**Background**

We hire heavy welding equipment to fabricators of pressure vessels, mill frames and large pipework. They need to bring every seam of a heavy job into the flat position without turning it by crane. We want a floor-standing welding positioner: a powered turntable that turns the work and also tilts it.

**Goals**

- Carry 30,000 kg with its centre of mass 1,000 mm from the table's face.
- Tilt from level to 135°, so that 45° fillets lie flat. A full tilt takes no more than 5 minutes.
- Turn endlessly both ways from 0.02 to 0.5 rpm, against 75 kNm from off-centre work.
- Offer a table at least 2.1 m across, with DIN 650 size 36 slots for our customers' M30 T-nuts, usable from 400 to 900 mm radius.
- Let work of 3.8 m diameter turn about a horizontal axis, clear of floor and machine. The level table's face stands no higher than 2.8 m.
- Hold the work still after loss of power or failure of any supply line.
- Return 400 A of welding current at 60% duty from the turning table without harming its bearings.

**Constraints**

- Unloaded, it stays within 4.6 m by 2.8 m in plan through its whole tilt.
- It weighs no more than 12 t, as cranes move it between hirers.
- It stands on flat concrete without a pit, with a margin of 1.5 against tipping at the rated load.
- Supply is 415 V three-phase, 63 A; installed power is at most 13.5 kW. Electrical parts are IP54.
- The table keeps 25 mm from the fixed frame (ISO 13854).
- We need six a year. Our own workshop builds and repairs them; its largest cutting and milling tables take 3,000 by 1,500 mm.
- Cost matters, but long service matters more: a middle-priced machine.

---

**What the load asks**

30,000 kg weighs 294 kN. I put the table's face 330 mm from the tilt axis, so the upright table asks 294 × 1.33 = 391 kNm. The 75 kNm turning load equals 30 t set 255 mm off centre. At 135° that gives 294 × (1.330 + 0.255) × cos 45° = 330 kNm.

**Decisions**

1. **Tilt axis at 2,180 mm.** Large work wants the axis high; loading wants it low. The nearest obstacle to upright work is the outrigger's inner top corner, 920 mm across and 1,910 mm below the axis. That allows √(920² + 1,910²) = 2,120 mm radius. The level face stands at 2,510 mm.

2. **A frame on each side.** A central column with pivots 600 mm apart would take 75 / 0.6 = 125 kN at each from work offset sideways. Boxed side frames put the pivots 1,984 mm apart and cut this to 38 kN. Each frame has 12 mm S355 skins, 224 mm over their front faces.

3. **Toes that stop short of the load.** The outriggers end 1,050 mm ahead of the axis, while the load hangs at 1,330 mm. Longer toes would be steadier but lie where welders stand. With the machine's 10.7 t centred about 0.7 m behind the axis, the margin is 105 × 1.75 / (294 × 0.304) = 2.1 with the load 255 mm off centre and tilted to its furthest, 1,354 mm. With that offset sideways, one toe carries 186 + 317 × 0.255 / 2.11 = 224 kN. With 1,905 mm to the frame's foot and a section modulus of 1.70 × 10⁶ mm³, the 270 mm beams reach 251 MPa of the steel's 345. Two holes in the rear cross beam take M24 floor anchors. No hammer drill fits into the 220 mm above them, so its bit and the anchor go down through a 50 mm hole in the floor plate and the beam's top; the nut is tightened from behind.

4. **Two rams, not gear sectors.** Sectors of 900 mm radius would share 391 / 0.9 = 434 kN of tooth load, about 217 kN each. That is twice the turning gear's load, and they would still need a brake. Two 200 mm rams have 62,800 mm² together.
   - Upright, their lever is 875 mm and the load asks 71 bar.
   - At 135° the lever is only 224 mm and the payload asks 234 bar; about 238 with the machine's own parts, and an estimated 262 to lift. Relief is at 280 bar.
   - The 1,690 mm stroke must close to 1,868 mm. A ram pinned at its tail can't do that, so these are trunnion-mounted, with 275 mm of barrel behind the anchor.
   - Counterbalance valves bolted to the barrels, set to 340 bar, trap the oil if a hose or the power fails.

5. **A notch under each pivot.** A straight front edge would stop the table's rim at 119°. The notch lets it reach 135° with 25 mm to spare. With the table level, its rim would stand only 17 mm from a square upper corner of each pivot block. These corners are cut off by 20 mm, which leaves nearly 30 mm.

6. **Pivots that forgive welding.** At 135° each ram pushes 748 kN, or 823 kN to lift; less the weight on that side, the pivot takes up to about 745 kN. A GE 120 spherical bearing (C 950 kN) carries it and accepts pads that are not in line. The 120 mm 42CrMo4 pin overhangs its socket by 49 mm to the bearing's middle: 745,000 × 49 / 169,600 = 215 MPa.

7. **A slewing ring behind the table.** The load hangs 1.185 m ahead of the ring, a moment of 349 kNm. On a central shaft with bearings 400 mm apart, each would take 870 kN from that moment. A 1,250 mm crossed-roller ring spreads it: the worst of 40 inner screws sees 4 × 349 / (40 × 1.163) = 30 kN, plus 3 kN of direct pull near 115°.

8. **Turning drive.** The 118-tooth ring, 14-tooth pinion and 330:1 reducer give 2,781:1. A 36.2 Nm motor at 85% efficiency gives 86 kNm and 0.52 rpm. A 290:1 reducer would give just 75 kNm, with nothing left for the slewing ring's own friction of about 6 kNm. Load and friction together put 9.6 kNm on the reducer's output, which is rated for 13. The inverter limits the motor to 1.25 times its rating, or 12.7 kNm there. The 100 Nm motor brake faces at most 27 Nm. Encoder and separate fan allow slow running. A jack screw sets the gear play.

9. **A table in two halves.** A 2,400 mm disc is wider than the milling table, so two welded halves are milled, then joined by ten M20 bolts and two dowels. The geared race also bridges the joint. The price is a hairline across the face. The face is 34 mm thick over 27 mm channels, as 26 mm would leave the slots 53 mm deep where DIN 650 asks for at least 61. The rim's pockets and the ramps behind them lie deep enough to let the 44 mm high nuts in.

10. **Welding return.** Two sprung bronze shoes in insulating holders run on a copper ring at the table's hub. Each has its own 70 mm² cable, so the current bypasses the rollers.

11. **Oil, power and cables.** The 7.5 kW pack delivers 38 l/min up to 90 bar (5.7 kW), then unloads one pump stage. Four hoses meet the rams near their trunnions, where the barrels move least. Motor and welding cables hang in a slack loop from the rear wall to the cradle and flex only with tilt. Switches cut the oil flow to a fifth beyond 115°, where the lever shrinks.

**Making six a year**

- Structure: S355 plate, laser- or plasma-cut, and sawn bar, welded together. No dies or moulds are justified. Long webs and wide skins are spliced to fit the cutting table.
- Trays, deck, drive cover and tank: cut and folded S235.
- Pins, bosses and trunnions: turned. Pin journals are induction-hardened and ground.
- Cradle: the box with its inner arms is 1,330 mm wide and is milled first. The outer arms would make it 1,650 mm, so they are welded on afterwards, on mandrels.
- Bought: rams, ring, reducer with pinion, bearings, motors, pump, valves, cabinet and switchgear.

**Assembly and service**

1. Weld the base and upper frame; join them with 24 M30 bolts.
2. Bolt on the pivot blocks, then lower in the power pack while the top is open.
3. Lower in the rams and push home their anchor pins. Fit the three switches on the frames' inner walls.
4. Crane in the cradle; fit pivot and crank pins.
5. Fit reducer and motor as one unit from behind.
6. Bring up the table with its ring, and screw the ring to the cradle from behind.
7. Fit shoes, tilt sensor, covers, the slow-down switch, cabinet, hoses and cables. Fill, bleed, set the limits and load-test.

The reducer comes out rearward with the table on, as its pinion passes the 220 mm hole in the cradle. Each anchor pin has a puller thread.

**Check against the brief**

- 30,000 kg at 1,000 mm: not shown yet. Lifting from 135° takes an estimated 262 of 280 bar; losses, the slewing ring's capacity and the stresses in cradle, frames and table must be worked out; proof-load test due.
- 0 to 135°: met for work no wider than the table whose depth plus radius stays under 2.75 m. The rams close about a degree later.
- Full tilt in 5 minutes: about 4 by flow; to be tested loaded.
- 75 kNm: met by rating. The motor gives 0.85 × 36.2 × 2,781 = 86 kNm, of which the slewing ring's friction takes an estimated 0.002 × (4.4 × 349 + 3.8 × 294 × 1.25) = 6 kNm. For each turn's peak the inverter allows 1.25 × 86 = 107 kNm; to be tested.
- 0.02 to 0.5 rpm: endless, as no cable reaches the table; top speed met at 0.52; slow running to be tested.
- Table: met, 2,400 mm. Slots: met. They run from 345 to 1,100 mm radius, fit M30 T-nuts and are 34 + 27 = 61 mm deep.
- 3.8 m work: met, 4.24 m clears. Face height: met, 2,510 mm.
- Holding: brake and valves provide it; to be tested.
- 400 A: warming, and stray current through the rollers, to be tested.
- Plan: met, 4.15 m by 2.53 m over the lifting lugs.
- Mass: met, about 10.7 t.
- Tipping: 2.1 by estimate, without a pit; confirm by weighing.
- Supply: met by ratings. The main motors make 13.0 kW, about 13.3 kW with fan and controls, and the three breakers pass 40 A of the 63.
- IP54: cabinet and resistor are bought to it; motors, fans, inlet, glands, valve plugs, welding sockets and the door's switches must still be specified to it; the finished enclosure is to be tested.
- 25 mm gap: nearly 30 mm with the table level and just 25 mm at 135°, but missed where the rams close, with about 12 mm. The notch must be deepened by those 13 mm and the weld tolerance.
- Six a year within the workshop's tables: sizes met, with milled parts up to 2,400 by 1,200 and 2,025 by 1,330 mm; hours not yet worked out.
- Cost: not costed. Long service: open until the lives of bearings, gears and welds are calculated.

Trade-offs: only the load chart limits overhang, and 12 t at 2,000 mm leaves a margin of just 1.2. Both rear floor anchors are therefore fitted at every site before any work goes on, and the load chart must say so; a margin of 1.5 asks (1.5 × 118 × 1.28 − 105 × 1.75) / (2 × 3.63) = 6 kN of each. Work wider than the table can meet the side frames before 135°. Whether such work needs 135° is to be asked of the buyer; if so, the notches must grow. At 135° any work's depth plus radius must stay under 2.75 m to clear the floor. A tilt sensor in the cradle therefore shows the angle on the pendant, and the logic relay stops the tilt at an angle set for each job. The empty table is tilted there, and holding both tilt buttons for three seconds stores the angle; doing so with the table level clears it. Without the sensor's signal the table can only return towards level. This stop is to be tested. It is no safety function, so the work must still be watched.

design.py (build123d, millimetres) builds the pieces and their assembly, and ends with product, the parts list, where each made piece names the folder of its shop programs. Its other words: bodies: what moves as one, the first standing still; joins: how the copies of a body hold; joints: a tree, each at 0 in the pose drawn; loops: pins that close a linkage; couples: gears, screws, belts and cables; followers: pushed along until they touch; springs: their two ends; cables: drawn only; order: each copy with the way it comes from, and how far; show: about six seconds of the product at work; carries: the load of its use; yearly: how many are made in a year; spec: the ratings, loads, sizes and flows of such a product; turn: leaves its place by turning; drives: what moves each axis; tools: tool points with their payload; unit: two parts of one bought reducer or screw. Part 1 of 5:

FILE: design.py
"""30 t two-axis welding positioner: a slotted table on a slewing ring, in a cradle that two rams tilt between boxed side frames."""
import math

from build123d import *


def sin(degrees):
    return math.sin(math.radians(degrees))


def cos(degrees):
    return math.cos(math.radians(degrees))


def tan(degrees):
    return math.tan(math.radians(degrees))


def polar(radius, angle, centre=(0, 0)):
    return centre[0] + radius * cos(angle), centre[1] + radius * sin(angle)


def circle_of(radius, count, first=0):
    return [polar(radius, first + 360 * k / count) for k in range(count)]


def corners(x, y):
    return [(-x, -y), (x, -y), (x, y), (-x, y)]


# ---------------------------------------------------------------- axes
PIVOT_Z = 2180  # the tilt axis runs along x, over y = 0
FACE = 330  # tilt axis to the table's face
TABLE_R, TABLE_DEPTH = 1200, 160
TILT_DRAWN, TILT_MAX = 90, 135
SIDES = (-1, 1)  # near side, far side
PITCH = {4: 0.7, 5: 0.8, 6: 1, 8: 1.25, 10: 1.5, 12: 1.75, 16: 2, 20: 2.5, 24: 3, 30: 3.5}
CLEAR = {4: 4.5, 5: 5.5, 6: 6.6, 8: 9, 10: 11, 12: 13.5, 16: 17.5, 20: 22, 24: 26, 30: 33}
SUNK_HEAD = {10: 22.4, 20: 40.32}  # ISO 10642 head diameters
PLAIN_WASHER_T, LUG_WASHER_T = 1.6, 6
WELD_GAP = 1  # a cut hole is so much wider than the boss that is welded into it

# ---------------------------------------------------------------- base
BASE_HALF, NOSE_Y, REAR_Y = 1190, -1050, 2620
BEAM, FLANGE, WEB = 270, 25, 15  # the side beams are as high as wide
BEAM_X = BASE_HALF - BEAM / 2
WEB_GAP = 80  # between a side beam's two webs
WEB_SPLICE_Y = 1900  # the webs are longer than the laser's table
NOSE_H, NOSE_ANGLE = 100, 35
NOSE_RUN = (BEAM - NOSE_H) / tan(NOSE_ANGLE)
TOP_LENGTH = REAR_Y - NOSE_Y - NOSE_RUN
CROSS_W, CROSS_YS = 200, (980, 2520)
CROSS_LENGTH = 2 * BASE_HALF - 2 * BEAM
CROSS_WEB_LENGTH = 2 * (BEAM_X - WEB_GAP / 2 - WEB)
BOLT_X, BOLT_Y0, BOLT_PITCH, BOLT_COUNT = 1150, 905, 215, 8
CROSS_BOLT_OFF, CROSS_BOLT_XS = 55, (-720, 0, 720)
FRONT_BOLT_Y, REAR_BOLT_Y = CROSS_YS[0] - CROSS_BOLT_OFF, CROSS_YS[1] + CROSS_BOLT_OFF
SIDE_BOLT_YS = [BOLT_Y0 + k * BOLT_PITCH for k in range(BOLT_COUNT)] + [REAR_BOLT_Y]
WASHER_T = 10
FLOOR_ANCHOR_XS = (-820, 820)  # two M24 floor anchors hold the rear cross beam down where work overhangs the toes
FLOOR_ANCHOR_WAY_D = 50  # the drill's bit, and the anchor with its nut and washer, go down through here

# ---------------------------------------------------------------- upper frame
FOOT_T, FOOT_Y0, FOOT_X0 = 20, 855, 860
FLOOR_Z = BEAM + FOOT_T
FRONT_FOOT_Y1 = 1100
FLOOR_Y0, TAIL_NOTCH_X, TAIL_NOTCH_YS = 1830, 590, (2150, 2450)
SKIN, INNER_X, OUTER_X = 12, 880, 1104
REAR_INNER_X = 940  # each side frame steps back beside its ram's trunnion collar
FRAME_X, FRAME_GAP = (INNER_X + OUTER_X) / 2, OUTER_X - INNER_X - 2 * SKIN
STRIP_W, STRIP_T = 250, 12
TOE_Y, RAKE = 870, 28  # the front edge leans forward from its toe
BACK_Y, SHOULDER_Z, SLOPE = 2530, 1640, 29
# The pivot pads lie at 45 degrees: s runs up a pad from the tilt axis, t square into it.
PAD_S0, PAD_S1, PAD_T0, PAD_T1 = -175, 370, 180, 220
PAD_ROW, PAD_SCREW_S, DOWEL_S, DOWEL_D, DOWEL_L = 90, (-100, 100, 210, 320), (0, 265), 20, 50
FINGER_GAP = 25  # ISO 13854: the table keeps so far from the frame at full tilt
RELIEF_S, RELIEF_R = TABLE_DEPTH - FACE + FINGER_GAP, TABLE_R + FINGER_GAP
RELIEF_ANGLE, RELIEF_WALL = 33, 6  # a notch in each front edge, which if straight would stop the table's rim at 119 of its 135 degrees


def on_pad(s, t):
    return (s + t) * cos(45), PIVOT_Z + (s - t) * cos(45)


def relief_t(x):
    """Where the relief ends, just outside the table's rim."""
    return (RELIEF_R - x * cos(RELIEF_ANGLE)) / sin(RELIEF_ANGLE)


TOE_S, TOE_T = (TOE_Y + FLOOR_Z - PIVOT_Z) * cos(45), (TOE_Y - FLOOR_Z + PIVOT_Z) * cos(45)


def edge_s(t):
    """The raked front edge."""
    return TOE_S + (TOE_T - t) * tan(45 - RAKE)


PEAK = on_pad(PAD_S1, PAD_T1)
KNEE_Y = PEAK[0] + (PEAK[1] - SHOULDER_Z) / tan(SLOPE)
SEAM_Y = KNEE_Y - STRIP_T * tan(SLOPE / 2)  # each skin is two plates, as one is wider than the laser's table
SKIN_TOP_Z, WALL_Y = SHOULDER_Z - STRIP_T, BACK_Y - STRIP_T
CLIP_Z, REAR_CLIP_YS, FRONT_CLIP_YS = 1310, (2350, 2075, 1800), (1300, 950)  # the screws of the clips that hold the switches' leads on the inner skins
LUG_T, LUG_HOLE, LUG_R = 30, 84, 78
FRONT_LUG_Y, FRONT_LUG_Z, FRONT_LUG_OUT, FRONT_LUG_UP, FRONT_LUG_DOWN = 205, 1920, 82, 90, 132
LUG_RIB_DOWN = 115  # a rib between the skins backs each front lug
REAR_LUG_X, REAR_LUG_EYE, REAR_LUG_YS = 1020, (1540, 1770), (1400, 1745)
CHART_AT, CHART_SIZE, CHART_INSET = (815, 1385), (320, 485), 15
DATA_AT, DATA_SIZE, LABEL_T = (2130, 1340), (320, 110), 1.5
WALL_TOP_Z, WALL_HALF = 1470, FRAME_X - STRIP_W / 2
RAIL, RAIL_WALL, VENT_D = 100, 6, 10
TIE_W, TIE_H, TIE_WALL, TIE_Y1 = 200, 120, 10, 2050  # the anchor beam
DECK_T, DECK_R, SILL_Y, DECK_Y1 = 6, 10, 990, 1920
DECK_Z = FLOOR_Z + TIE_H + DECK_T
TRAY_T, TRAY_R, TRAY_W, TRAY_H, TRAY_L = 4, 6, 285, 90, 1800
TRAY_SLOPE, TRAY_OFF, TRAY_START = 18, 1054, 350  # its underside passes TRAY_OFF from the tilt axis
TRAY_TIP, TRAY_NOSE, TRAY_RAKE = 45, 70, 240
TRAY_NOTCH_W, TRAY_NOTCH_L = 40, 105  # the inner front corner keeps a finger's gap from the table's edge
STAY_T, STAY_L = 6, 520

# ---------------------------------------------------------------- tilt: pivots, rams and pins
BLOCK_BASE_T, BLOCK_WEB_T, BLOCK_WEB_R, BLOCK_WEB_S = 30, 50, 140, (-150, 350)
BLOCK_T0 = PAD_T0 - BLOCK_BASE_T
BLOCK_CORNER = 20  # cut off the upper corners, which if square would stand 17 mm from the level table's rim
# The pivots are spherical plain bearings, ISO 12240-1 GE 120 ES-2RS, so the pads needn't be in line. Washers fix the near one on its pin, and the far one floats.
PIVOT_D, BEARING_D, BEARING_BALL_D, BEARING_INNER_W, BEARING_OUTER_W = 120, 180, 160, 85, 70
BEARING_PRESS, BEARING_LIP = 0.03, (BEARING_INNER_W - BEARING_OUTER_W) / 2  # an M7 seat
CIRCLIP_T, CIRCLIP_GROOVE_D, CIRCLIP_GROOVE_W = 4, 185, 4.15  # DIN 472
BOSS_D, BOSS_L, BOSS_LIP_D, BOSS_X0 = 240, 100, 166, FRAME_X - BEARING_INNER_W / 2
PIVOT_PLAY, PIVOT_HEAD_D, PIVOT_HEAD_T, PIVOT_GRIP = 0.06, 140, 50, 182
PIVOT_WASHER_D, PIVOT_WASHER_T, END_FLOAT = 135, 6, 0.25
TRUNNION_OD, TRUNNION_D, TRUNNION_END_D, TRUNNION_WAY_D, LOCK_X = 240, 180, 110, 50, 870  # the pin's socket is the largest step
TRUNNION_X1, PIVOT_HEAD_X = (FRAME_X + way * (BEARING_INNER_W / 2 + PIVOT_WASHER_T + END_FLOAT) for way in (-1, 1))
PIVOT_L = PIVOT_HEAD_X - TRUNNION_X1 + PIVOT_GRIP
GREASE_D, GREASE_DEEP, GREASE_CROSS_D, NIPPLE_THREAD = 9, PIVOT_HEAD_T + PIVOT_HEAD_X - FRAME_X, 7, 10  # the cross hole meets the groove in the bearing's bore
UNDERCUT_R, RUN_OUT_W, RUN_OUT_DEEP = 2, 3.15, 0.5  # the grinding wheel runs out under each pin's head, and at the foot of a bore
RAM_X, ANCHOR, CRANK = 725, (2200, 500), (-30, -915)  # the crank pin is measured from the tilt axis
RAM_BORE, RAM_OD, ROD_D, RAM_CLOSED, RAM_STROKE, RAM_BAR = 200, 240, 110, 1868, 1690, 350  # the screwed eyes are set so that both rams close a degree past 135
RELIEF_BAR, HOLD_BAR = 280, 340  # the pump's relief valve and the rams' counterbalance valves
RAM_TAIL, RAM_CAP, RAM_NOSE, RAM_GLAND, PISTON_L = 275, 45, 1700, 130, 110
COLLAR_D, COLLAR_L, COLLAR_HALF, SOCKET_DEEP, EYE_R, EYE_W = 290, 190, 205, 82, 95, 112
RAM_VALVE_AT, RAM_VALVE_Y, RAM_VALVE_SIZE, RAM_VALVE_SCREWS = 240, 150, (100, 150, 60), corners(35, 58)
RAM_LENGTH = math.dist(ANCHOR, (CRANK[0], PIVOT_Z + CRANK[1]))
RAM_ANGLE = math.degrees(math.atan2(PIVOT_Z + CRANK[1] - ANCHOR[1], ANCHOR[0] - CRANK[0]))
ANCHOR_D, ANCHOR_PLAY, ANCHOR_GRIP, ANCHOR_HEAD_D, ANCHOR_HEAD_T = 100, 0.25, 130, 150, 20
ANCHOR_SIDE_GAP, ANCHOR_ENGAGED = 2, 80
ANCHOR_SCREWS = circle_of(63, 3, 90)
SLEEVE_D, PORT_D, ANCHOR_BOSS_D, COLLAR_STEP = 190, 160, 160, 16  # a welded boss stops on a collar so much wider than its spigot
SLEEVE_X0, ANCHOR_BOSS_X1 = RAM_X + COLLAR_HALF + ANCHOR_SIDE_GAP, RAM_X - COLLAR_HALF - ANCHOR_SIDE_GAP
SLEEVE_L = OUTER_X - SKIN - SLEEVE_X0
ANCHOR_L = ANCHOR_GRIP + ANCHOR_SIDE_GAP + ANCHOR_ENGAGED
CHEEK_T, CHEEK_X1, CHEEK_ZS, CHEEK_FLAT = 40, ANCHOR_BOSS_X1 - 12, (560, 900), 120
CHEEK_LAP = 110  # each cheek reaches so far over the anchor beam and is welded right round, as its overhung pin twists it
CRANK_PIN_D, CRANK_PLAY, CRANK_HEAD = 90, 0.3, ((115, 12), (85, 8))  # the head's two steps: diameter, height
KEEPER_T, KEEPER_R, KEEPER_PIN_SCREWS = 10, 58, [(0, -25), (0, 25)]

# ---------------------------------------------------------------- cradle; y and w (up) from the tilt axis
ARM_T, LANE = 40, 120
ARM_X0, ARM_X1 = RAM_X - LANE / 2 - ARM_T, RAM_X + LANE / 2 + ARM_T
ARM_FRONT, ARM_BACK, ARM_NECK, ARM_TOP, CRANK_R = -70, 390, 190, 1000, 110
ARM_BELLY, ARM_STEP, CRANK_FRONT_WS, CRANK_BACK_W = -280, 345, (-450, -650), -590
ARM_SWELL_R, INNER_SWELL_R = 140, 88  # the arms swell round the trunnion
CRANK_SCREWS = [polar(85, a) for a in (170, 210)]  # about the crank pin
SEAT_Y, SEAT_STEP, SEAT_T, SEAT_W0, SEAT_OUTER_R = -90, 3, 40, -760, 642
SEAT_BACK = SEAT_Y - SEAT_STEP + SEAT_T
SEAT_CLAMPS = [(side * x, w) for side in SIDES for x, w in ((400, -690), (150, -400), (150, 400), (400, 880))]
RIB_T, RIB_AT, BOX_BACK_T, LOW_WEB_W, LOW_WEB_Y, RIB_KNEE_W = 20, 264, 15, -650, 80, 600
BOX_Y1 = ARM_BACK - BOX_BACK_T
BOX_DUCT, BOX_DUCT_D, KEY_HOLE_D, HATCH, HATCH_LAP, HATCH_T = (140, 230), 80, 40, (600, 300), 30, 6
HATCH_SCREWS = [(x, w) for x in (-HATCH[0] / 2 - HATCH_LAP / 2, 0, HATCH[0] / 2 + HATCH_LAP / 2) for w in (-HATCH[1] / 2 - HATCH_LAP / 2, HATCH[1] / 2 + HATCH_LAP / 2)]
LANE_T, LANE_W0, LANE_LOW_W = 15, 75, -445
CAP_T = 12
HOUSING_T, HOUSING_BACK, HOUSING_TOP, HOUSING_KNEE_W, HOUSING_FOOT_Y = 20, 595, 955, 640, 445
HOUSING_X = ARM_X1 - HOUSING_T / 2
HOUSING_RAKE = math.degrees(math.atan2(HOUSING_BACK - HOUSING_FOOT_Y, HOUSING_KNEE_W - ARM_STEP))
ROOF_T, ROOF_R, ROOF_SCREW_YS = 6, 10, (260, 460, 570)
COVER_T, COVER_R, COVER_LIP, COVER_HOLE_D = 3, 5, 50, 10
COVER_LEGS = (HOUSING_TOP - HOUSING_KNEE_W + COVER_T * tan(HOUSING_RAKE / 2),
              (HOUSING_KNEE_W - ARM_STEP) / cos(HOUSING_RAKE) + COVER_T * (tan(HOUSING_RAKE / 2) + tan(45 - HOUSING_RAKE / 2)), COVER_LIP)
COVER_ANGLES = (HOUSING_RAKE, 90 - HOUSING_RAKE)
COVER_SCREWS = ((0, 40), (0, 260), (1, 250))  # leg, and distance along it
VENT_SIZE, VENTS = (200, 12), [(160, x) for x in range(420, 741, 40)]  # cooling slots over the motor's fan
GUARD_T, GUARD_R, GUARD_H, GUARD_GAP, HOOD_R = 3, 735, 98, 9.6, 120
SPRAY_SLOT_AT, SPRAY_SLOT = 135, (6, 70)  # for spraying the teeth, too narrow for a finger
POST_X, POST_D, POST_H, POST_FOOT, POST_STUD = -750, 30, 175, (40, 70), 25
TEE_D, TEE_H, TEE_SOCKET, TEE_WAY_D, PIPE_D, PIPE_WALL, PIPE_BEND, PIPE_UP, PIPE_SOCKET = 48, 60, 15, 8, 20, 2, 60, 195, 14

# ---------------------------------------------------------------- rotation
MODULE, RING_TEETH, PINION_TEETH, PINION_SHIFT, BACKLASH = 12, 118, 14, 0.4, 0.1  # each gear's teeth are so much thinner; the mesh has 0.44 of play
DRIVE_W, REDUCTION = 797, 330
MESH_SET = 1  # the reducer slides so far either way in its slot, and a jack screw sets the play at the ring's high point
RACE_D, RING_BORE, RING_OD, RACE_H, RACE_STEP, RING_GEAR_W = 1250, 1110, 1380, 100, 10, 90
RING_SCREW_COUNT, RING_SCREW_SINK, RING_SCREW_DS = 40, 22, (1163, 1337)
INNER_SCREWS, OUTER_SCREWS = (circle_of(d / 2, RING_SCREW_COUNT, 180 / RING_SCREW_COUNT) for d in RING_SCREW_DS)
RING_GREASE = [polar(RING_SCREW_DS[0] / 2, angle) for angle in (225, 315)]
RING_KEY_HOLE = polar(RING_SCREW_DS[1] / 2, 230)  # each of the geared race's screws is turned to this hole to be checked
SCREW_SLEEVE_D, SCREW_SLEEVE_L = 36, 70  # the inner race's screws stretch over five diameters
RING_PHASE = 2.5 * 360 / RING_TEETH  # a gap stands at the pinion
RING_FRONT_Y = SEAT_Y - RACE_H - RACE_STEP
PILOT_PLAY = 0.3
PINION_Y, PINION_W = -97, 95
SPIGOT_D, REDUCER_FLANGE_D, REDUCER_FLANGE_T, REDUCER_SCREWS = 220, 340, 30, circle_of(150, 8, 22.5)  # the pinion comes out through the spigot's bore, with the table on
DRIVE_Y, BEVEL_BOX, MOTOR_X = 420, 240, 200
MOTOR_FLANGE_D, MOTOR_FLANGE_T, MOTOR_SPIGOT_D, MOTOR_SCREWS = 300, 14, 230, circle_of(265 / 2, 4, 45)  # IEC 132 B5 flange FF265
MOTOR_D, MOTOR_SHAFT_D, MOTOR_SHAFT_L, MOTOR_KEY, MOTOR_NECK, MOTOR_BOX_TOP = 258, 38, 80, 10, 63, 188
TURN_MOTOR_L, PUMP_MOTOR_L = 282, 320  # flange to the rear shield of a 132S and a 132M
BRAKE_D, BRAKE_L, ENCODER_D, ENCODER_L, TURN_COWL_L, PUMP_COWL_L = 190, 73, 60, 45, 230, 103
MOTOR_TORQUE, MOTOR_RPM, GEAR_EFFICIENCY = 36.2, 1450, 0.85

# ---------------------------------------------------------------- table; depths from its face
FACE_T, FACE_PLATE, FACE_CHAMFER, RIM_T = 34, 40, 2, 15  # the face is milled down from thicker plate after welding
SLOT_COUNT, SLOT_W, SLOT_R0, SLOT_R1, KEYHOLE_D = 8, 36, 345, 1100, 58
FIRST_SLOT = 180 / SLOT_COUNT  # from the joint
JOINT_ANGLE = RING_PHASE + 4 * 360 / RING_SCREW_COUNT  # the table is two welded halves, bolted and dowelled together, as a whole one is wider than the router's table
JOINT_T, JOINT_GAP, JOINT_BOLT_XS, JOINT_DOWEL_X = 30, 0.1, (470, 570, 800, 950, 1100), 875
JOINT_COVER_T, JOINT_COVER_XS = 6, (760, 1025, 1150)
MARK_RS, MARK_DEEP = range(100, TABLE_R, 50), 1  # 90 degree grooves
RIM_COUNT = 4
POCKET_W, POCKET_DEPTHS, SMALL_POCKET_W, SMALL_POCKET_DEPTHS = 88, (46, 101), 34, (48, 116)
POCKETS = [(FIRST_SLOT, POCKET_W, POCKET_DEPTHS), (2 * FIRST_SLOT, SMALL_POCKET_W, SMALL_POCKET_DEPTHS), (3 * FIRST_SLOT, POCKET_W, POCKET_DEPTHS)]
CHANNEL_W, CHANNEL_H = 58, 27  # throat and channel are those of DIN 650 size 36, for DIN 508 M30 T-nuts
RAMP_ANGLE, RAMP_R = 15, 10  # a nut slides from the pocket's sill up the floor's ramp, and its tongue enters the slot at the keyhole
HUB_R, HUB_T, TABLE_RIB_T, CHANNEL_FLOOR_T, TABLE_BACK_T = 290, 20, 15, 8, 12
WELD_SLOT, SECTOR_SLOT_RS, DISC_SLOT_RS = (70, 10), (830, 960, 1090), (400, 530)  # the back is slot-welded to ribs and hub
TABLE_BACK = FACE + RING_FRONT_Y  # depth of the back and of the slewing ring's seat
TABLE_RIB_H = TABLE_BACK - TABLE_BACK_T - FACE_T
RING_SEAT_RS, TABLE_CLAMP_R = (625, 725), 708  # a screw through each slot holds a half down while its seat is milled
RING_SEAT_DEPTH = TABLE_BACK + SEAT_STEP - SEAT_T

# ---------------------------------------------------------------- welding return
EARTH_HUB_D, EARTH_BORE, EARTH_HUB_L, EARTH_RING_D, EARTH_RING_T = 230, 150, 80, 320, 15
EARTH_SCREWS = circle_of(93, 6)
SHOE_X, SHOE_D, SHOE_HEAD, SHOE_STEM_D, SHOE_THREAD, SHOE_WEAR = 135, 40, 30, 20, 22, 5
SHOE_Y = RING_FRONT_Y + EARTH_HUB_L + EARTH_RING_T
HOLDER_D, HOLDER_NOSE, HOLDER_FLANGE_D, HOLDER_FLANGE_T, HOLDER_WALL, HOLDER_PLAY = 60, 45, 104, 25, 12, 0.3
HOLDER_SCREWS = circle_of(41, 3, 90)
SPRING_D, SPRING_WIRE, SPRING_FREE = 30, 3, 48
SPRING_L = SEAT_BACK + HOLDER_FLANGE_T - HOLDER_WALL - SHOE_Y - SHOE_HEAD
CABLE_LUG_Y, CABLE_LUG_T = SEAT_BACK + HOLDER_FLANGE_T + SHOE_WEAR, 6
SHOE_L = CABLE_LUG_Y - SHOE_Y

# ---------------------------------------------------------------- switches
CAM_T, CAM_RS, CAM_SWEEP, CAM_STEM = 20, (1000, 1050), (5.4, 14.5), 17  # the sweep is in degrees ahead of straight down
SENSE_GAP, SWITCH_SIZE, SWITCH_SCREWS, SWITCH_SINK, SLOW_SINK = 7, (40, 68, 20), [(-14, -28), (14, -28)], 6, 5  # from the middle of the sensing face
SWITCH_PLATE, SWITCH_SET, SWITCH_SLOTS = (130, 68, 8), 8, [(-45, -14), (45, -14)]  # each limit is set so far either way along its cam's path
CAM_R, CAM_SINK = sum(CAM_RS) / 2, 23
DOWN_SWITCH_AT = polar(CAM_R, TILT_MAX - TILT_DRAWN - 90 - CAM_SWEEP[0], (0, PIVOT_Z))
LEVEL_CAM_AT, LEVEL_CAM_SIZE, LEVEL_CAM_SCREWS = (450, 780), (60, 80), [(0, -22), (0, 22)]
LEVEL_SWITCH_AT = (LEVEL_CAM_AT[1], PIVOT_Z - LEVEL_CAM_AT[0] - LEVEL_CAM_SIZE[0] / 2)
ZONE_R, ZONE_W, ZONE_ANGLE, ZONE_TILTS = 380, 50, -25, (118, 140)  # the zone cam covers its switch between these tilts
ZONE_SWITCH_AT, ZONE_CLIP_AT = polar(ZONE_R, ZONE_ANGLE, (0, PIVOT_Z)), (560, 1650)
SLOW_SWITCH_UP, SLOW_SWITCH_SIZE, SLOW_PAD_SIZE, SLOW_SCREWS = 1075, (80, 45, 45), (45, 45, 12), [(-11, 0), (11, 0)]
SLOW_PAD_X = INNER_X + SKIN + SLOW_PAD_SIZE[0] / 2
TILT_SENSOR_AT, TILT_SENSOR_SIZE, TILT_SENSOR_SCREWS = (420, 470), (60, 60, 20), [(-23, 0), (23, 0)]  # on the inside of the far housing side

# ---------------------------------------------------------------- power pack
TANK_X, TANK_Y0, TANK_W, TANK_H, TANK_L = -230, 1130, 440, 500, 760
TANK_T, TANK_R, TANK_END_T, LID_T = 4, 6, 10, 12
LEG_H, LEG_D, LEG_BOSS, LEG_X, LEG_Y = 40, 32, 20, 175, -345  # the front stands on two levelling screws
TANK_LUG, TANK_LUG_OUT, TANK_POST_D = (60, 140, 10), 60, 40  # the rear is screwed down from above
TANK_Z0, TANK_Y = DECK_Z + LEG_H, TANK_Y0 + TANK_L / 2
LID_Z = TANK_Z0 + TANK_H + LID_T
CLEAN_COVER, CLEAN_COVER_UP, CLEAN_COVER_T, CLEAN_LAP, GASKET_T, GASKET_SET = (300, 320), 290, 6, 36, 2, 1.7
CLEAN_SCREWS = [(i * (CLEAN_COVER[0] - CLEAN_LAP) / 6, j * (CLEAN_COVER[1] - CLEAN_LAP) / 6) for i in (-3, -1, 1, 3) for j in (-3, -1, 1, 3) if 3 in (abs(i), abs(j))]
PLUG_AT, THERMOMETER_AT, SEAL_WASHER_T = (0, 95), (190, 180), 1
DRAIN_AT = (0, 26)  # in the back
PUMP_X, PUMP_UP, PUMP_FLANGE_Y, BELL_L, PUMP_L, PUMP_FLANGE_T = 55, 180, 20, 170, 160, 14  # on the lid, from its middle
BELL_FOOT_T, BELL_SCREWS, PUMP_SCREWS = 15, [(x, y) for x in (-125, 125) for y in (55, 145)], [(-73, 0), (73, 0)]  # SAE B pump flange
SUCTION_AT, SUCTION_D, SUCTION_HOLE_D = (PUMP_X, PUMP_FLANGE_Y + BELL_L + 90), 30, 40
MANIFOLD_AT, MANIFOLD_SIZE, MANIFOLD_SCREWS = (-160, 215), (90, 200, 130), [(0, -115), (0, 115)]
SPOOL_SIZE, SPOOL_SCREWS, SPOOL_SINK, SOLENOID_SPAN, SOLENOID_PLUG = (46, 70, 50), corners(15.5, 20.25), 10, 200, (65, 78)  # ISO 4401-03 face
FILTER_AT, FILTER_D, FILTER_SCREWS, FILLER_AT, LID_FLANGE_T = (-160, -70), 66, [(0, -48), (0, 48)], (-160, -280), 10
HOSE_BEND, FERRULE_L, HOSE_PORT_UP = 130, 50, 100  # the pump's hose leaves each ferrule straight, and loops round to the manifold's outer side

# ---------------------------------------------------------------- controls
CABINET, CABINET_DEEP, CABINET_T, CABINET_Z, DOOR_DEEP = 800, 300, 2, 1000, 20
CABINET_SCREWS, PANEL_SCREWS = corners(350, 370), corners(335, 285)
FOAM_W, FOAM_T, SPACER_T = 15, 6, 4  # the spacers set the squeeze of the foam behind the cabinet
HINGE_X, HINGE_YS, KNUCKLE_D, KNUCKLE_L, HINGE_PIN_D = CABINET / 2 + 9, (-280, 280), 17, 40, 8
LATCH_AT, LATCH_REACH, LATCH_GRIP = (-365, 0), 30, 8
PANEL_SIZE, PANEL_T, PANEL_UP, PANEL_POST, DEVICE_FLANGE_T, INLET_FLANGE_T = (720, 620), 5, -50, 17, 3, 6
INVERTER_AT, INVERTER_SIZE, INVERTER_SCREWS = (-240, 60), (180, 300, 190), corners(70, 160)
RESISTOR_Z, RESISTOR_SIZE, RESISTOR_SCREWS = 450, (480, 180, 110), corners(180, 100)  # on the rear wall, so that its heat stays out of the cabinet
DIN_RAIL_X, DIN_RAIL_YS, DIN_RAIL_L, DIN_RAIL_SCREWS = 170, (215, 15, -185), 340, [(-150, 0), (150, 0)]
RAIL_DEVICE_SIZES = {"Drive breaker": (54, 90, 75), "Pump breaker": (45, 97, 97), "Control breaker": (54, 90, 75),
                     "Phase relay": (22.5, 90, 100), "Power supply": (60, 125, 115), "Safety relay": (22.5, 100, 115),
                     "Contactor": (45, 85, 95), "Logic relay": (108, 90, 60), "Terminal row": (150, 60, 50)}
ISOLATOR_AT, STOP_AT = (250, 150), (-250, 250)
INLET_AT, INLET_SCREWS, PENDANT_GLAND_AT = (230, 170), corners(45, 45), (-330, 170)  # in the cabinet's floor: across, and out from the wall
GLAND_Z, WALL_GLAND_XS, WALL_SMALL_GLAND_XS = 1310, (-100, 20, 80), (-290, -255, -220, -185, 130, 165, 200, 235, 270)
RETURN_XS, HATCH_GLAND_XS, HATCH_SMALL_GLAND_X = (470, 550), (20, 80, 200, 260), 140
WALL_EARTH_XS, CRADLE_EARTH_AT, PANEL_EARTH_AT = (-140, 350), (400, 0), (280, -280)
CABLE_D, LEAD_D, LOOM_D = 16, 7, 28
BOND_SCREW_AT = (WALL_EARTH_XS[1] + 12, GLAND_Z - 80)  # its clip takes the pull of the cradle's earth lead
CABINET_CLIP_OUT, DOOR_CLIP_AT, CLIP_STUD_L = 230, (330, 290), 10  # the door's wires are clipped on each side of the hinge
CABINET_STUD, DOOR_STUD, STUD_L, EARTH_WASHER_T = (300, -380), (300, -300), 16, 1
LOUVRE_UP, LOUVRE_OUT, FAN_SIZE, FAN_SCREWS = 250, 190, (150, 150, 38), corners(68, 68)
HOOK_AT, HOOK_D, HOOK_OUT, HOOK_UP, HOOK_BEND = (700, 1250), 20, 160, 24, 40
PENDANT_SIZE, PENDANT_EYE_D, PENDANT_DROP, PENDANT_OUT = (110, 280, 70), 56, 60, 125
PENDANT_BUTTONS, PENDANT_KNOB_AT, PENDANT_STOP_AT = [(x, y) for y in (0, -50, -100) for x in (-25, 25)], (0, 50), (0, 105)  # pump and stop, turn, tilt
PENDANT_DISPLAY_AT, PENDANT_DISPLAY_SIZE = (0, -127), (60, 18, 3)  # shows the tilt in degrees


# ================================================================ shared features
DOWN, UP = (Align.CENTER, Align.CENTER, Align.MAX), (Align.CENTER, Align.CENTER, Align.MIN)


def at(origin, z=(0, 0, 1), x=None):
    """A place whose own z points along z; its x lies along the product's x where it can."""
    return Plane(origin, x_dir=x or ((0, 1, 0) if abs(z[0]) > 0.9 else (1, 0, 0)), z_dir=z).location


def outline(*points, mode=Mode.ADD):
    """A polygon in the current sketch, whichever way round its points run."""
    area = sum(a[0] * b[1] - a[1] * b[0] for a, b in zip(points, points[1:] + points[:1]))
    Polygon(*(points if area > 0 else points[::-1]), align=None, mode=mode)


def holes(points, diameter):
    with Locations(*points):
        Circle(diameter / 2, mode=Mode.SUBTRACT)


def shifted(points, by):
    return [(x + by[0], y + by[1]) for x, y in points]


def tangent(point, centre, radius, side):
    """Where a line from the point touches the circle; side 1 keeps the circle on its right."""
    toward = math.degrees(math.atan2(point[1] - centre[1], point[0] - centre[0]))
    return polar(radius, toward - side * math.degrees(math.acos(radius / math.dist(point, centre))), centre)


def tap_drill(size):
    return round(size - PITCH[size] + 0.01, 1)


def drill_depth(size, deep):
    return deep + 3 * PITCH[size] + 0.3 * tap_drill(size)


def tapped(places, size, deep):
    """Blind tapped holes that go down from each place."""
    with Locations(*places):
        Cylinder(size / 2, deep, align=DOWN, mode=Mode.SUBTRACT)
        Cylinder(tap_drill(size) / 2, drill_depth(size, deep), align=DOWN, mode=Mode.SUBTRACT)


def chamfered(points):
    """A turned contour of (diameter, z) or (diameter, z, chamfer) corners, with its chamfers drawn."""
    out = []
    for k, (d, z, *size) in enumerate(points):
        for other in (points[k - 1], points[(k + 1) % len(points)]) if size else ():
            run = math.dist((d / 2, z), (other[0] / 2, other[1]))
            out.append((d + (other[0] - d) * size[0] / run, z + (other[1] - z) * size[0] / run))
        out += [] if size else [(d, z)]
    return out


def half_section(*points):
    with BuildSketch(Plane.XZ) as section:
        outline(*[(d / 2, z) for d, z in chamfered(points)])
    return section.sketch


def flat_bar(length, width, thickness, start=0, end=0):
    """The side view of a sawn flat bar, to be extruded by its width; its outer face is z = 0, and its ends lean in by start and end."""
    with BuildSketch(Plane.XZ.offset(-width / 2)) as side:
        outline((0, 0), (length, 0), (length - thickness * tan(end), -thickness), (thickness * tan(start), -thickness))
    return side.sketch


def leg_places(legs, angles):
    """For each leg of a bent sheet, its outer face: x along the leg from its corner, z into the metal."""
    places = [Location()]
    for leg, angle in zip(legs, angles):
        places.append(places[-1] * Pos(leg, 0, 0) * Rot(0, -angle, 0))
    return places


def bent_section(legs, angles, thickness, radius):
    """The section of a sheet whose legs, measured outside, start along x and fold up."""
    places = leg_places(legs, angles)
    starts = [0] + [thickness * tan(a / 2) for a in angles]
    flat = lambda place, x, z: ((place * Pos(x, 0, z)).position.X, (place * Pos(x, 0, z)).position.Z)
    outer = [flat(p, 0, 0) for p in places] + [flat(places[-1], legs[-1], 0)]
    inner = [flat(p, s, thickness) for p, s in zip(places, starts)] + [flat(places[-1], legs[-1], thickness)]
    with BuildSketch(Plane.XZ) as section:
        with BuildLine():
            FilletPolyline(*outer, radius=radius + thickness)
            FilletPolyline(*inner, radius=radius)
            Line(outer[0], inner[0])
            Line(outer[-1], inner[-1])
        make_face()
    return section.sketch


def tooth_form(teeth, shift=0):
    """Involute teeth of MODULE, 20 degrees: base, tip and root radius, and half the angle that a tooth takes at a radius."""
    pitch = MODULE * teeth / 2
    base = pitch * cos(20)
    involute = lambda r: math.degrees(math.sqrt((r / base) ** 2 - 1) - math.acos(base / r))
    half = lambda r: math.degrees((MODULE * (math.pi / 2 + 2 * shift * tan(20)) - BACKLASH) / 2 / pitch) + involute(pitch) - involute(r)
    return base, pitch + MODULE * (1 + shift), pitch - MODULE * (1.25 - shift), half


def gear_outline(teeth, shift=0):
    """The first tooth stands on the y axis; under the base circle the root is one round arc."""
    base, tip, root, half = tooth_form(teeth, shift)
    low = max(base, root)
    radii = [low + (tip - low) * (k / 6) ** 1.5 for k in range(7)]
    with BuildSketch() as gear:
        with BuildLine():
            for k in range(teeth):
                middle, step = 90 + 360 * k / teeth, 360 / teeth
                for way in (-1, 1):
                    Spline(*[polar(r, middle + way * half(r)) for r in radii])
                ThreePointArc(polar(tip, middle - half(tip)), polar(tip, middle), polar(tip, middle + half(tip)))
                ThreePointArc(polar(low, middle + half(low)), polar(root, middle + step / 2), polar(low, middle + step - half(low)))
        make_face()
    return gear.sketch


# ================================================================ base
def make_beam_sole():
    with BuildPart() as sole:
        extrude(flat_bar(REAR_Y - NOSE_Y - FLANGE, BEAM, FLANGE), BEAM)
    return sole.part


BEAM_TOP_HOLES = [(y - NOSE_Y - NOSE_RUN, BOLT_X - BEAM_X) for y in SIDE_BOLT_YS]


def make_beam_top():
    with BuildPart() as top:
        with BuildSketch():
            Rectangle(TOP_LENGTH, BEAM, align=(Align.MIN, Align.CENTER))
            holes(BEAM_TOP_HOLES, CLEAR[30])
        extrude(amount=FLANGE)
    return top.part


NOSE_SLOPE = (NOSE_RUN / cos(NOSE_ANGLE), BEAM, FLANGE, 90 - NOSE_ANGLE, NOSE_ANGLE)


def make_nose_slope():
    with BuildPart() as slope:
        extrude(flat_bar(*NOSE_SLOPE), BEAM)
    return slope.part


def make_nose_plate():
    with BuildPart() as nose:
        extrude(flat_bar(NOSE_H, BEAM, FLANGE), BEAM)
    return nose.part


def make_front_web():
    with BuildPart() as web:
        with BuildSketch():
            outline((NOSE_Y + FLANGE, FLANGE), (WEB_SPLICE_Y, FLANGE), (WEB_SPLICE_Y, BEAM - FLANGE), (NOSE_Y + NOSE_RUN, BEAM - FLANGE),
                    (NOSE_Y + NOSE_RUN, BEAM - FLANGE / cos(NOSE_ANGLE)), (NOSE_Y + FLANGE / sin(NOSE_ANGLE), NOSE_H), (NOSE_Y + FLANGE, NOSE_H))
        extrude(amount=WEB)
    return web.part


def make_rear_web():
    with BuildPart() as web:
        Box(REAR_Y - WEB_SPLICE_Y, BEAM - 2 * FLANGE, WEB, align=Align.MIN)
    return web.part


def make_beam_end():
    with BuildPart() as end:
        with BuildSketch():
            Rectangle(WEB_GAP, BEAM - 2 * FLANGE)
            holes([(0, 0)], 20)  # vents the box
        extrude(amount=WEB)
    return end.part


FLOOR_ANCHORS = [(x, CROSS_BOLT_OFF) for x in FLOOR_ANCHOR_XS]


def make_cross_sole():
    with BuildPart() as sole:
        with BuildSketch():
            Rectangle(CROSS_LENGTH, CROSS_W)
            holes(FLOOR_ANCHORS, CLEAR[24])
        extrude(amount=FLANGE)
    return sole.part


def make_cross_web():
    with BuildPart() as web:
        Box(CROSS_WEB_LENGTH, BEAM - 2 * FLANGE, WEB, align=UP)
    return web.part


def make_cross_top():
    with BuildPart() as top:
        with BuildSketch():
            Rectangle(CROSS_LENGTH, CROSS_W)
            holes([(x, -CROSS_BOLT_OFF) for x in CROSS_BOLT_XS], CLEAR[30])
            holes([(x, -CROSS_BOLT_OFF) for x in FLOOR_ANCHOR_XS], FLOOR_ANCHOR_WAY_D)
        extrude(amount=FLANGE)
    return top.part


# ================================================================ upper frame
def make_side_foot():
    with BuildPart() as foot:
        with BuildSketch() as plate:
            outline((FOOT_X0, FOOT_Y0), (BASE_HALF, FOOT_Y0), (BASE_HALF, REAR_Y), (FOOT_X0, REAR_Y))
            fillet(plate.vertices().group_by(Axis.X)[-1], 8)
            holes([(BOLT_X, y) for y in SIDE_BOLT_YS], CLEAR[30])
        extrude(amount=FOOT_T)
    return foot.part


def make_front_foot():
    with BuildPart() as foot:
        with BuildSketch():
            outline((-FOOT_X0, FOOT_Y0), (FOOT_X0, FOOT_Y0), (FOOT_X0, FRONT_FOOT_Y1), (-FOOT_X0, FRONT_FOOT_Y1))
            holes([(x, FRONT_BOLT_Y) for x in CROSS_BOLT_XS], CLEAR[30])
        extrude(amount=FOOT_T)
    return foot.part


def make_floor_plate():
    with BuildPart() as floor:
        with BuildSketch():
            outline((-FOOT_X0, FLOOR_Y0), (FOOT_X0, FLOOR_Y0), (FOOT_X0, REAR_Y), (-FOOT_X0, REAR_Y))
            with Locations(*[(side * FOOT_X0, sum(TAIL_NOTCH_YS) / 2) for side in SIDES]):  # the rams' tails dip in here
                RectangleRounded(2 * (FOOT_X0 - TAIL_NOTCH_X), TAIL_NOTCH_YS[1] - TAIL_NOTCH_YS[0], 20, mode=Mode.SUBTRACT)
            holes([(x, REAR_BOLT_Y) for x in CROSS_BOLT_XS], CLEAR[30])
            holes([(x, REAR_BOLT_Y) for x in FLOOR_ANCHOR_XS], FLOOR_ANCHOR_WAY_D)
        extrude(amount=FOOT_T)
    return floor.part


def front_skin(step_t, *drilling):
    """The front part of a side frame's skin, with the relief's step at step_t, and (points, diameter) holes."""
    with BuildPart() as skin:
        with BuildSketch():
            outline((TOE_Y, FLOOR_Z), (SEAM_Y, FLOOR_Z), (SEAM_Y, SKIN_TOP_Z), on_pad(PAD_S1 - STRIP_T / cos(45 - SLOPE), PAD_T1),
                    on_pad(RELIEF_S, PAD_T1), on_pad(RELIEF_S, step_t), on_pad(edge_s(step_t), step_t))
            for points, diameter in drilling:
                holes(points, diameter)
        extrude(amount=SKIN)
    return skin.part


def switch_place(side, spot):
    """On an inner skin, with y toward the tilt axis and x along the cam's path."""
    return at((side * INNER_X, *spot), (-side, 0, 0), (0, side * (spot[1] - PIVOT_Z), -side * spot[0]))


CHART_SCREWS, DATA_SCREWS = (corners(size[0] / 2 - CHART_INSET, size[1] / 2 - CHART_INSET) for size in (CHART_SIZE, DATA_SIZE))
FRONT_CLIPS, REAR_CLIPS = ([(y, CLIP_Z) for y in ys] for ys in (FRONT_CLIP_YS, REAR_CLIP_YS))
SWITCH_PLATES = [switch_place(-1, DOWN_SWITCH_AT), switch_place(1, LEVEL_SWITCH_AT), switch_place(1, ZONE_SWITCH_AT)]
NEAR_SWITCH_HOLES, FAR_SWITCH_HOLES, ZONE_SWITCH_HOLES = ([tuple((plate * Pos(x, y)).position)[1:] for x, y in SWITCH_SLOTS] for plate in SWITCH_PLATES)


def make_near_outer_skin():
    return front_skin(relief_t(OUTER_X - SKIN), (shifted(CHART_SCREWS, CHART_AT), 5))


def make_far_outer_skin():
    return front_skin(relief_t(OUTER_X - SKIN))


def make_near_inner_skin():
    return front_skin(relief_t(INNER_X), (NEAR_SWITCH_HOLES, 8), (FRONT_CLIPS, 5))


def make_far_inner_skin():
    return front_skin(relief_t(INNER_X), (FAR_SWITCH_HOLES + ZONE_SWITCH_HOLES, 8), ([*FRONT_CLIPS, ZONE_CLIP_AT], 5))


def rear_skin(front, *drilling):
    with BuildPart() as skin:
        with BuildSketch():
            outline((front, FLOOR_Z), (WALL_Y, FLOOR_Z), (WALL_Y, SKIN_TOP_Z), (front, SKIN_TOP_Z))
            for points, diameter in drilling:
                holes(points, diameter)
        extrude(amount=SKIN)
    return skin.part


def make_near_rear_skin():
    return rear_skin(SEAM_Y, ([ANCHOR], PORT_D), (shifted(DATA_SCREWS, DATA_AT), 5))


def make_far_rear_skin():
    return rear_skin(SEAM_Y, ([ANCHOR], PORT_D))


def make_rear_inner_skin():
    return rear_skin(SEAM_Y + SKIN / 2, ([ANCHOR], SLEEVE_D + WELD_GAP), (REAR_CLIPS, 5))


def make_diaphragm():
    with BuildPart() as plate:
        with BuildSketch():
            Rectangle(FRAME_GAP, SKIN_TOP_Z - FLOOR_Z, align=(Align.CENTER, Align.MIN))
            holes([(0, FRAME_GAP / 2)], VENT_D + 10)  # vent
        extrude(amount=SKIN)
    return plate.part


def make_lug_rib():
    with BuildPart() as rib:
        Box(FRAME_GAP, FRONT_LUG_UP + LUG_RIB_DOWN, SKIN, align=(Align.CENTER, Align.MIN, Align.MIN))
    return rib.part


def make_front_plate():
    reach = lambda y: (TOE_T - relief_t(FRAME_X + y)) / cos(45 - RAKE)
    with BuildPart() as plate:
        with BuildSketch():
            outline((0, -FRAME_GAP / 2), (reach(-FRAME_GAP / 2), -FRAME_GAP / 2), (reach(FRAME_GAP / 2), FRAME_GAP / 2), (0, FRAME_GAP / 2))
        extrude(amount=SKIN)
    return plate.part


def make_relief_floor():
    reach = lambda y: relief_t(FRAME_X + y) + RELIEF_WALL / sin(RELIEF_ANGLE)
    with BuildPart() as plate:
        with BuildSketch():
            outline((PAD_T1, -FRAME_GAP / 2), (reach(-FRAME_GAP / 2), -FRAME_GAP / 2), (reach(FRAME_GAP / 2), FRAME_GAP / 2), (PAD_T1, FRAME_GAP / 2))
        extrude(amount=SKIN)
    return plate.part


def make_relief_wall():
    length = (FRAME_GAP - RELIEF_WALL * cos(RELIEF_ANGLE)) / sin(RELIEF_ANGLE)
    high = lambda along: RELIEF_S - edge_s(relief_t(INNER_X + SKIN + along * sin(RELIEF_ANGLE))) - SKIN * cos(45 - RAKE) - WELD_GAP
    with BuildPart() as plate:
        with BuildSketch():
            outline((0, 0), (length, 0), (length, high(length)), (0, high(0)))
        extrude(amount=RELIEF_WALL)
    return plate.part


SLOPE_STRIP = ((KNEE_Y - PEAK[0]) / cos(SLOPE), STRIP_W, STRIP_T, SLOPE - 45, -SLOPE / 2)
SHOULDER_STRIP = (BACK_Y - KNEE_Y, STRIP_W, STRIP_T, -SLOPE / 2, 0)
BACK_STRIP = (SKIN_TOP_Z - FLOOR_Z, STRIP_W, STRIP_T, 0, 0)


def make_slope_strip():
    with BuildPart() as strip:
        extrude(flat_bar(*SLOPE_STRIP), STRIP_W)
    return strip.part


def make_shoulder_strip():
    with BuildPart() as strip:
        extrude(flat_bar(*SHOULDER_STRIP), STRIP_W)
    return strip.part


def make_back_strip():
    with BuildPart() as strip:
        extrude(flat_bar(*BACK_STRIP), STRIP_W)
    return strip.part


PAD_SCREWS = [(s, row) for row in (-PAD_ROW, PAD_ROW) for s in PAD_SCREW_S]
PAD_DOWELS = [(s, row) for row in (-PAD_ROW, PAD_ROW) for s in DOWEL_S]  # they take the pivot's shear
DOWEL_DEEP, DOWEL_PRESS, DOWEL_PLAY = 28, 0.03, 0.1


def make_pivot_pad():
    with BuildPart() as pad:
        with BuildSketch():
            outline((PAD_S0, -STRIP_W / 2), (PAD_S1, -STRIP_W / 2), (PAD_S1, STRIP_W / 2), (PAD_S0, STRIP_W / 2))
            holes(PAD_SCREWS, 24)
            holes(PAD_DOWELS, DOWEL_D - DOWEL_PRESS)
        extrude(amount=PAD_T1 - PAD_T0)
    return pad.part


def make_front_lug():
    eye, top, bottom = (FRONT_LUG_OUT, 0), (0, FRONT_LUG_UP), (0, -FRONT_LUG_DOWN)
    with BuildPart() as lug:
        with BuildSketch():
            outline(bottom, tangent(bottom, eye, LUG_R, -1), tangent(top, eye, LUG_R, 1), top)
            with Locations(eye):
                Circle(LUG_R)
            holes([eye], LUG_HOLE)
        extrude(amount=LUG_T)
    return lug.part


def make_rear_lug():
    front, back = (REAR_LUG_YS[0], SHOULDER_Z + (KNEE_Y - REAR_LUG_YS[0]) * tan(SLOPE)), (REAR_LUG_YS[1], SHOULDER_Z)
    with BuildPart() as lug:
        with BuildSketch():
            outline(front, (KNEE_Y, SHOULDER_Z), back, tangent(back, REAR_LUG_EYE, LUG_R, -1), tangent(front, REAR_LUG_EYE, LUG_R, 1))
            with Locations(REAR_LUG_EYE):
                Circle(LUG_R)
            holes([REAR_LUG_EYE], LUG_HOLE)
        extrude(amount=LUG_T)
    return lug.part


def make_load_chart():
    with BuildPart() as plate:
        with BuildSketch():
            RectangleRounded(*CHART_SIZE, 3)
            holes(CHART_SCREWS, CLEAR[5])
        extrude(amount=LABEL_T)
    return plate.part


def make_data_plate():
    with BuildPart() as plate:
        with BuildSketch():
            RectangleRounded(*DATA_SIZE, 3)
            holes(DATA_SCREWS, CLEAR[5])
        extrude(amount=LABEL_T)
    return plate.part

WALL_SCREWS = shifted(CABINET_SCREWS, (0, CABINET_Z)) + shifted(RESISTOR_SCREWS, (0, RESISTOR_Z)) + [(x, GLAND_Z) for x in WALL_EARTH_XS]


def make_rear_wall():
    with BuildPart() as wall:
        with BuildSketch():
            outline((-WALL_HALF, FLOOR_Z), (WALL_HALF, FLOOR_Z), (WALL_HALF, WALL_TOP_Z), (-WALL_HALF, WALL_TOP_Z))
            holes(WALL_SCREWS, 8)
            holes([BOND_SCREW_AT], 5)
            holes([(x, GLAND_Z) for x in WALL_GLAND_XS + RETURN_XS], 25)
            holes([(x, GLAND_Z) for x in WALL_SMALL_GLAND_XS], 16)
        extrude(amount=STRIP_T)
    return wall.part


def box_section(width, height, wall):
    with BuildSketch(Plane.YZ) as section:
        RectangleRounded(width, height, 2 * wall)
        RectangleRounded(width - 2 * wall, height - 2 * wall, wall, mode=Mode.SUBTRACT)
    return section.sketch


def make_wall_rail():
    with BuildPart() as rail:
        extrude(box_section(RAIL, RAIL, RAIL_WALL), REAR_INNER_X, both=True)
        with Locations((0, 0, -RAIL / 2)):
            Cylinder(VENT_D / 2, 3 * RAIL_WALL, mode=Mode.SUBTRACT)  # vent
    return rail.part


def make_anchor_beam():
    with BuildPart() as beam:
        extrude(box_section(TIE_W, TIE_H, TIE_WALL), REAR_INNER_X, both=True)
        with Locations(at((0, TIE_W / 2, 0), (0, 1, 0))):
            Cylinder(VENT_D / 2, 3 * TIE_WALL, mode=Mode.SUBTRACT)  # vent
    return beam.part


def make_anchor_cheek():
    nose_y, corner = TIE_Y1 - CHEEK_LAP, (TIE_Y1, FLOOR_Z + TIE_H)
    with BuildPart() as cheek:
        with BuildSketch() as profile:
            outline((TIE_Y1, FLOOR_Z), (WALL_Y, FLOOR_Z), (WALL_Y, CHEEK_ZS[1]), (WALL_Y - CHEEK_FLAT, CHEEK_ZS[1]), (nose_y, CHEEK_ZS[0]), (nose_y, corner[1]), corner)
            fillet(profile.vertices().sort_by_distance(corner)[0], 2 * TIE_WALL)
            holes([ANCHOR], ANCHOR_BOSS_D + WELD_GAP)
        extrude(amount=CHEEK_T)
    return cheek.part


ANCHOR_BOSS = [(ANCHOR_D, 0, 1), (ANCHOR_BOSS_D + COLLAR_STEP, 0, 2), (ANCHOR_BOSS_D + COLLAR_STEP, ANCHOR_BOSS_X1 - CHEEK_X1), (ANCHOR_BOSS_D, ANCHOR_BOSS_X1 - CHEEK_X1),
               (ANCHOR_BOSS_D, ANCHOR_GRIP, 2), (ANCHOR_D, ANCHOR_GRIP, 1)]
ANCHOR_SLEEVE = [(ANCHOR_D, 0, 1), (SLEEVE_D, 0, 1), (SLEEVE_D, REAR_INNER_X + SKIN - SLEEVE_X0), (SLEEVE_D + COLLAR_STEP, REAR_INNER_X + SKIN - SLEEVE_X0),
                 (SLEEVE_D + COLLAR_STEP, SLEEVE_L, 2), (PORT_D, SLEEVE_L, 2), (PORT_D, ANCHOR_GRIP), (ANCHOR_D, ANCHOR_GRIP, 1)]
ANCHOR_THREAD = 24


def make_anchor_boss():
    with BuildPart() as boss:
        revolve(half_section(*ANCHOR_BOSS), Axis.Z)
        tapped([(x, y, ANCHOR_GRIP) for x, y in ANCHOR_SCREWS], 12, ANCHOR_THREAD)
    return boss.part


def make_anchor_sleeve():
    with BuildPart() as sleeve:
        revolve(half_section(*ANCHOR_SLEEVE), Axis.Z)
        tapped([(x, y, ANCHOR_GRIP) for x, y in ANCHOR_SCREWS], 12, ANCHOR_THREAD)
    return sleeve.part


DECK_LEGS = (DECK_Y1 - SILL_Y, DECK_Z - FLOOR_Z)


def make_deck():
    with BuildPart() as deck:
        extrude(bent_section(DECK_LEGS, [90], DECK_T, DECK_R), INNER_X, both=True)
    return deck.part


TRAY_LEGS = (TRAY_H, TRAY_W, TRAY_H)
TRAY_KEEP = 20  # of the inner flange stays square beside the bend


def make_near_tray():
    with BuildPart() as tray:
        extrude(bent_section(TRAY_LEGS, [90, 90], TRAY_T, TRAY_R), TRAY_L, dir=(0, 1, 0))
        with BuildSketch():
            outline((0, 0), (TRAY_H - TRAY_TIP, 0), (0, TRAY_NOSE))
        extrude(amount=TRAY_T, mode=Mode.SUBTRACT)
        with BuildSketch(Plane.XY.offset(TRAY_W)):  # the table's rim swings past the inner flange
            outline((0, 0), (TRAY_H, 0), (TRAY_H, TRAY_NOTCH_L), (TRAY_H - TRAY_KEEP, TRAY_NOTCH_L), (0, TRAY_RAKE))
        extrude(amount=-TRAY_NOTCH_W, mode=Mode.SUBTRACT)
    return tray.part


def make_far_tray():
    with BuildPart() as tray:
        add(make_near_tray())
        mirror(about=Plane.XZ, mode=Mode.REPLACE)
    return tray.part


def make_tray_stay():
    with BuildPart() as stay:
        with BuildSketch():
            outline((0, 0), (STAY_L, -STAY_L * tan(TRAY_SLOPE)), (STAY_L, 8), (0, 8))
        extrude(amount=STAY_T)
    return stay.part


# ================================================================ pivots, rams and pins
def make_block_base():
    with BuildPart() as base:
        with BuildSketch():
            outline((PAD_S0, -STRIP_W / 2), (PAD_S1 - BLOCK_CORNER, -STRIP_W / 2), (PAD_S1, BLOCK_CORNER - STRIP_W / 2),
                    (PAD_S1, STRIP_W / 2 - BLOCK_CORNER), (PAD_S1 - BLOCK_CORNER, STRIP_W / 2), (PAD_S0, STRIP_W / 2))
            holes(PAD_SCREWS, CLEAR[24])
            holes(PAD_DOWELS, DOWEL_D + DOWEL_PLAY)
        extrude(amount=BLOCK_BASE_T)
    return base.part


def make_block_web():
    low, high = ((s, -BLOCK_T0) for s in BLOCK_WEB_S)
    with BuildPart() as web:
        with BuildSketch():
            outline(low, high, tangent(high, (0, 0), BLOCK_WEB_R, -1), tangent(low, (0, 0), BLOCK_WEB_R, 1))
            Circle(BLOCK_WEB_R)
            holes([(0, 0)], BOSS_D - COLLAR_STEP + WELD_GAP)
        extrude(amount=BLOCK_WEB_T)
    return web.part


BEARING_SEAT_D, BOSS_COLLAR_Z, CIRCLIP_Z = BEARING_D - BEARING_PRESS, (BEARING_INNER_W + BLOCK_WEB_T) / 2, BEARING_LIP + BEARING_OUTER_W
BLOCK_BOSS = [(BOSS_LIP_D, 0, 1), (BOSS_D - COLLAR_STEP, 0, 2), (BOSS_D - COLLAR_STEP, BOSS_COLLAR_Z), (BOSS_D, BOSS_COLLAR_Z), (BOSS_D, BOSS_L, 2),
              (BEARING_SEAT_D, BOSS_L, 1), (BEARING_SEAT_D, BEARING_LIP), (BOSS_LIP_D, BEARING_LIP)]
TRUNNION_L, TRUNNION_DEEP = TRUNNION_X1 - ARM_X0, PIVOT_GRIP + 3
TRUNNION_PLAY = 0.2
TRUNNION = [(TRUNNION_WAY_D, 0), (TRUNNION_END_D - TRUNNION_PLAY, 0, 2), (TRUNNION_END_D - TRUNNION_PLAY, ARM_T + WELD_GAP), (TRUNNION_D - TRUNNION_PLAY, ARM_T + WELD_GAP, 2),
            (TRUNNION_D - TRUNNION_PLAY, ARM_X1 - ARM_X0), (TRUNNION_OD, ARM_X1 - ARM_X0), (TRUNNION_OD, TRUNNION_L, 2),
            (PIVOT_D, TRUNNION_L, 1), (PIVOT_D, TRUNNION_L - TRUNNION_DEEP), (TRUNNION_WAY_D, TRUNNION_L - TRUNNION_DEEP)]  # a drift goes through to the pin's end
PIVOT_PIN = [(0, -PIVOT_L), (PIVOT_D - PIVOT_PLAY, -PIVOT_L, 3), (PIVOT_D - PIVOT_PLAY, 0), (PIVOT_HEAD_D, 0), (PIVOT_HEAD_D, PIVOT_HEAD_T, 3), (0, PIVOT_HEAD_T)]
CRANK_PIN_L, CRANK_HEAD_T = ARM_X1 - ARM_X0, CRANK_HEAD[0][1] + CRANK_HEAD[1][1]
CRANK_PIN = [(0, -CRANK_PIN_L), (CRANK_PIN_D - CRANK_PLAY, -CRANK_PIN_L, 3), (CRANK_PIN_D - CRANK_PLAY, 0), (CRANK_HEAD[0][0], 0), (*CRANK_HEAD[0], 2),
             (CRANK_HEAD[1][0], CRANK_HEAD[0][1]), (CRANK_HEAD[1][0], CRANK_HEAD_T, 2), (0, CRANK_HEAD_T)]
ANCHOR_PIN = [(0, -ANCHOR_L), (ANCHOR_D - ANCHOR_PLAY, -ANCHOR_L, 2), (ANCHOR_D - ANCHOR_PLAY, 0), (ANCHOR_HEAD_D, 0), (ANCHOR_HEAD_D, ANCHOR_HEAD_T, 1), (0, ANCHOR_HEAD_T)]
LOCK_SINK, LOCK_THREAD, PULL_THREAD, EDGE_THREAD = 42, 34, 30, 22
BOSS_GROOVES = [(CIRCLIP_GROOVE_D, CIRCLIP_Z, CIRCLIP_GROOVE_W), (BEARING_D + 2 * RUN_OUT_DEEP, BEARING_LIP, RUN_OUT_W)]  # diameter, z and width
TRUNNION_GROOVES = [(PIVOT_D + 2 * RUN_OUT_DEEP, TRUNNION_L - TRUNNION_DEEP, RUN_OUT_W)]


def bore_grooves(grooves):
    for diameter, z, width in grooves:
        with Locations((0, 0, z)):
            Cylinder(diameter / 2, width, align=UP, mode=Mode.SUBTRACT)


def headed_pin(contour):
    """A pin whose shank runs down from z = 0, undercut at its head."""
    with BuildPart() as pin:
        revolve(half_section(*contour), Axis.Z)
        with Locations((0, 0, -UNDERCUT_R)):
            Torus(contour[1][0] / 2, UNDERCUT_R, mode=Mode.SUBTRACT)
    return pin.part
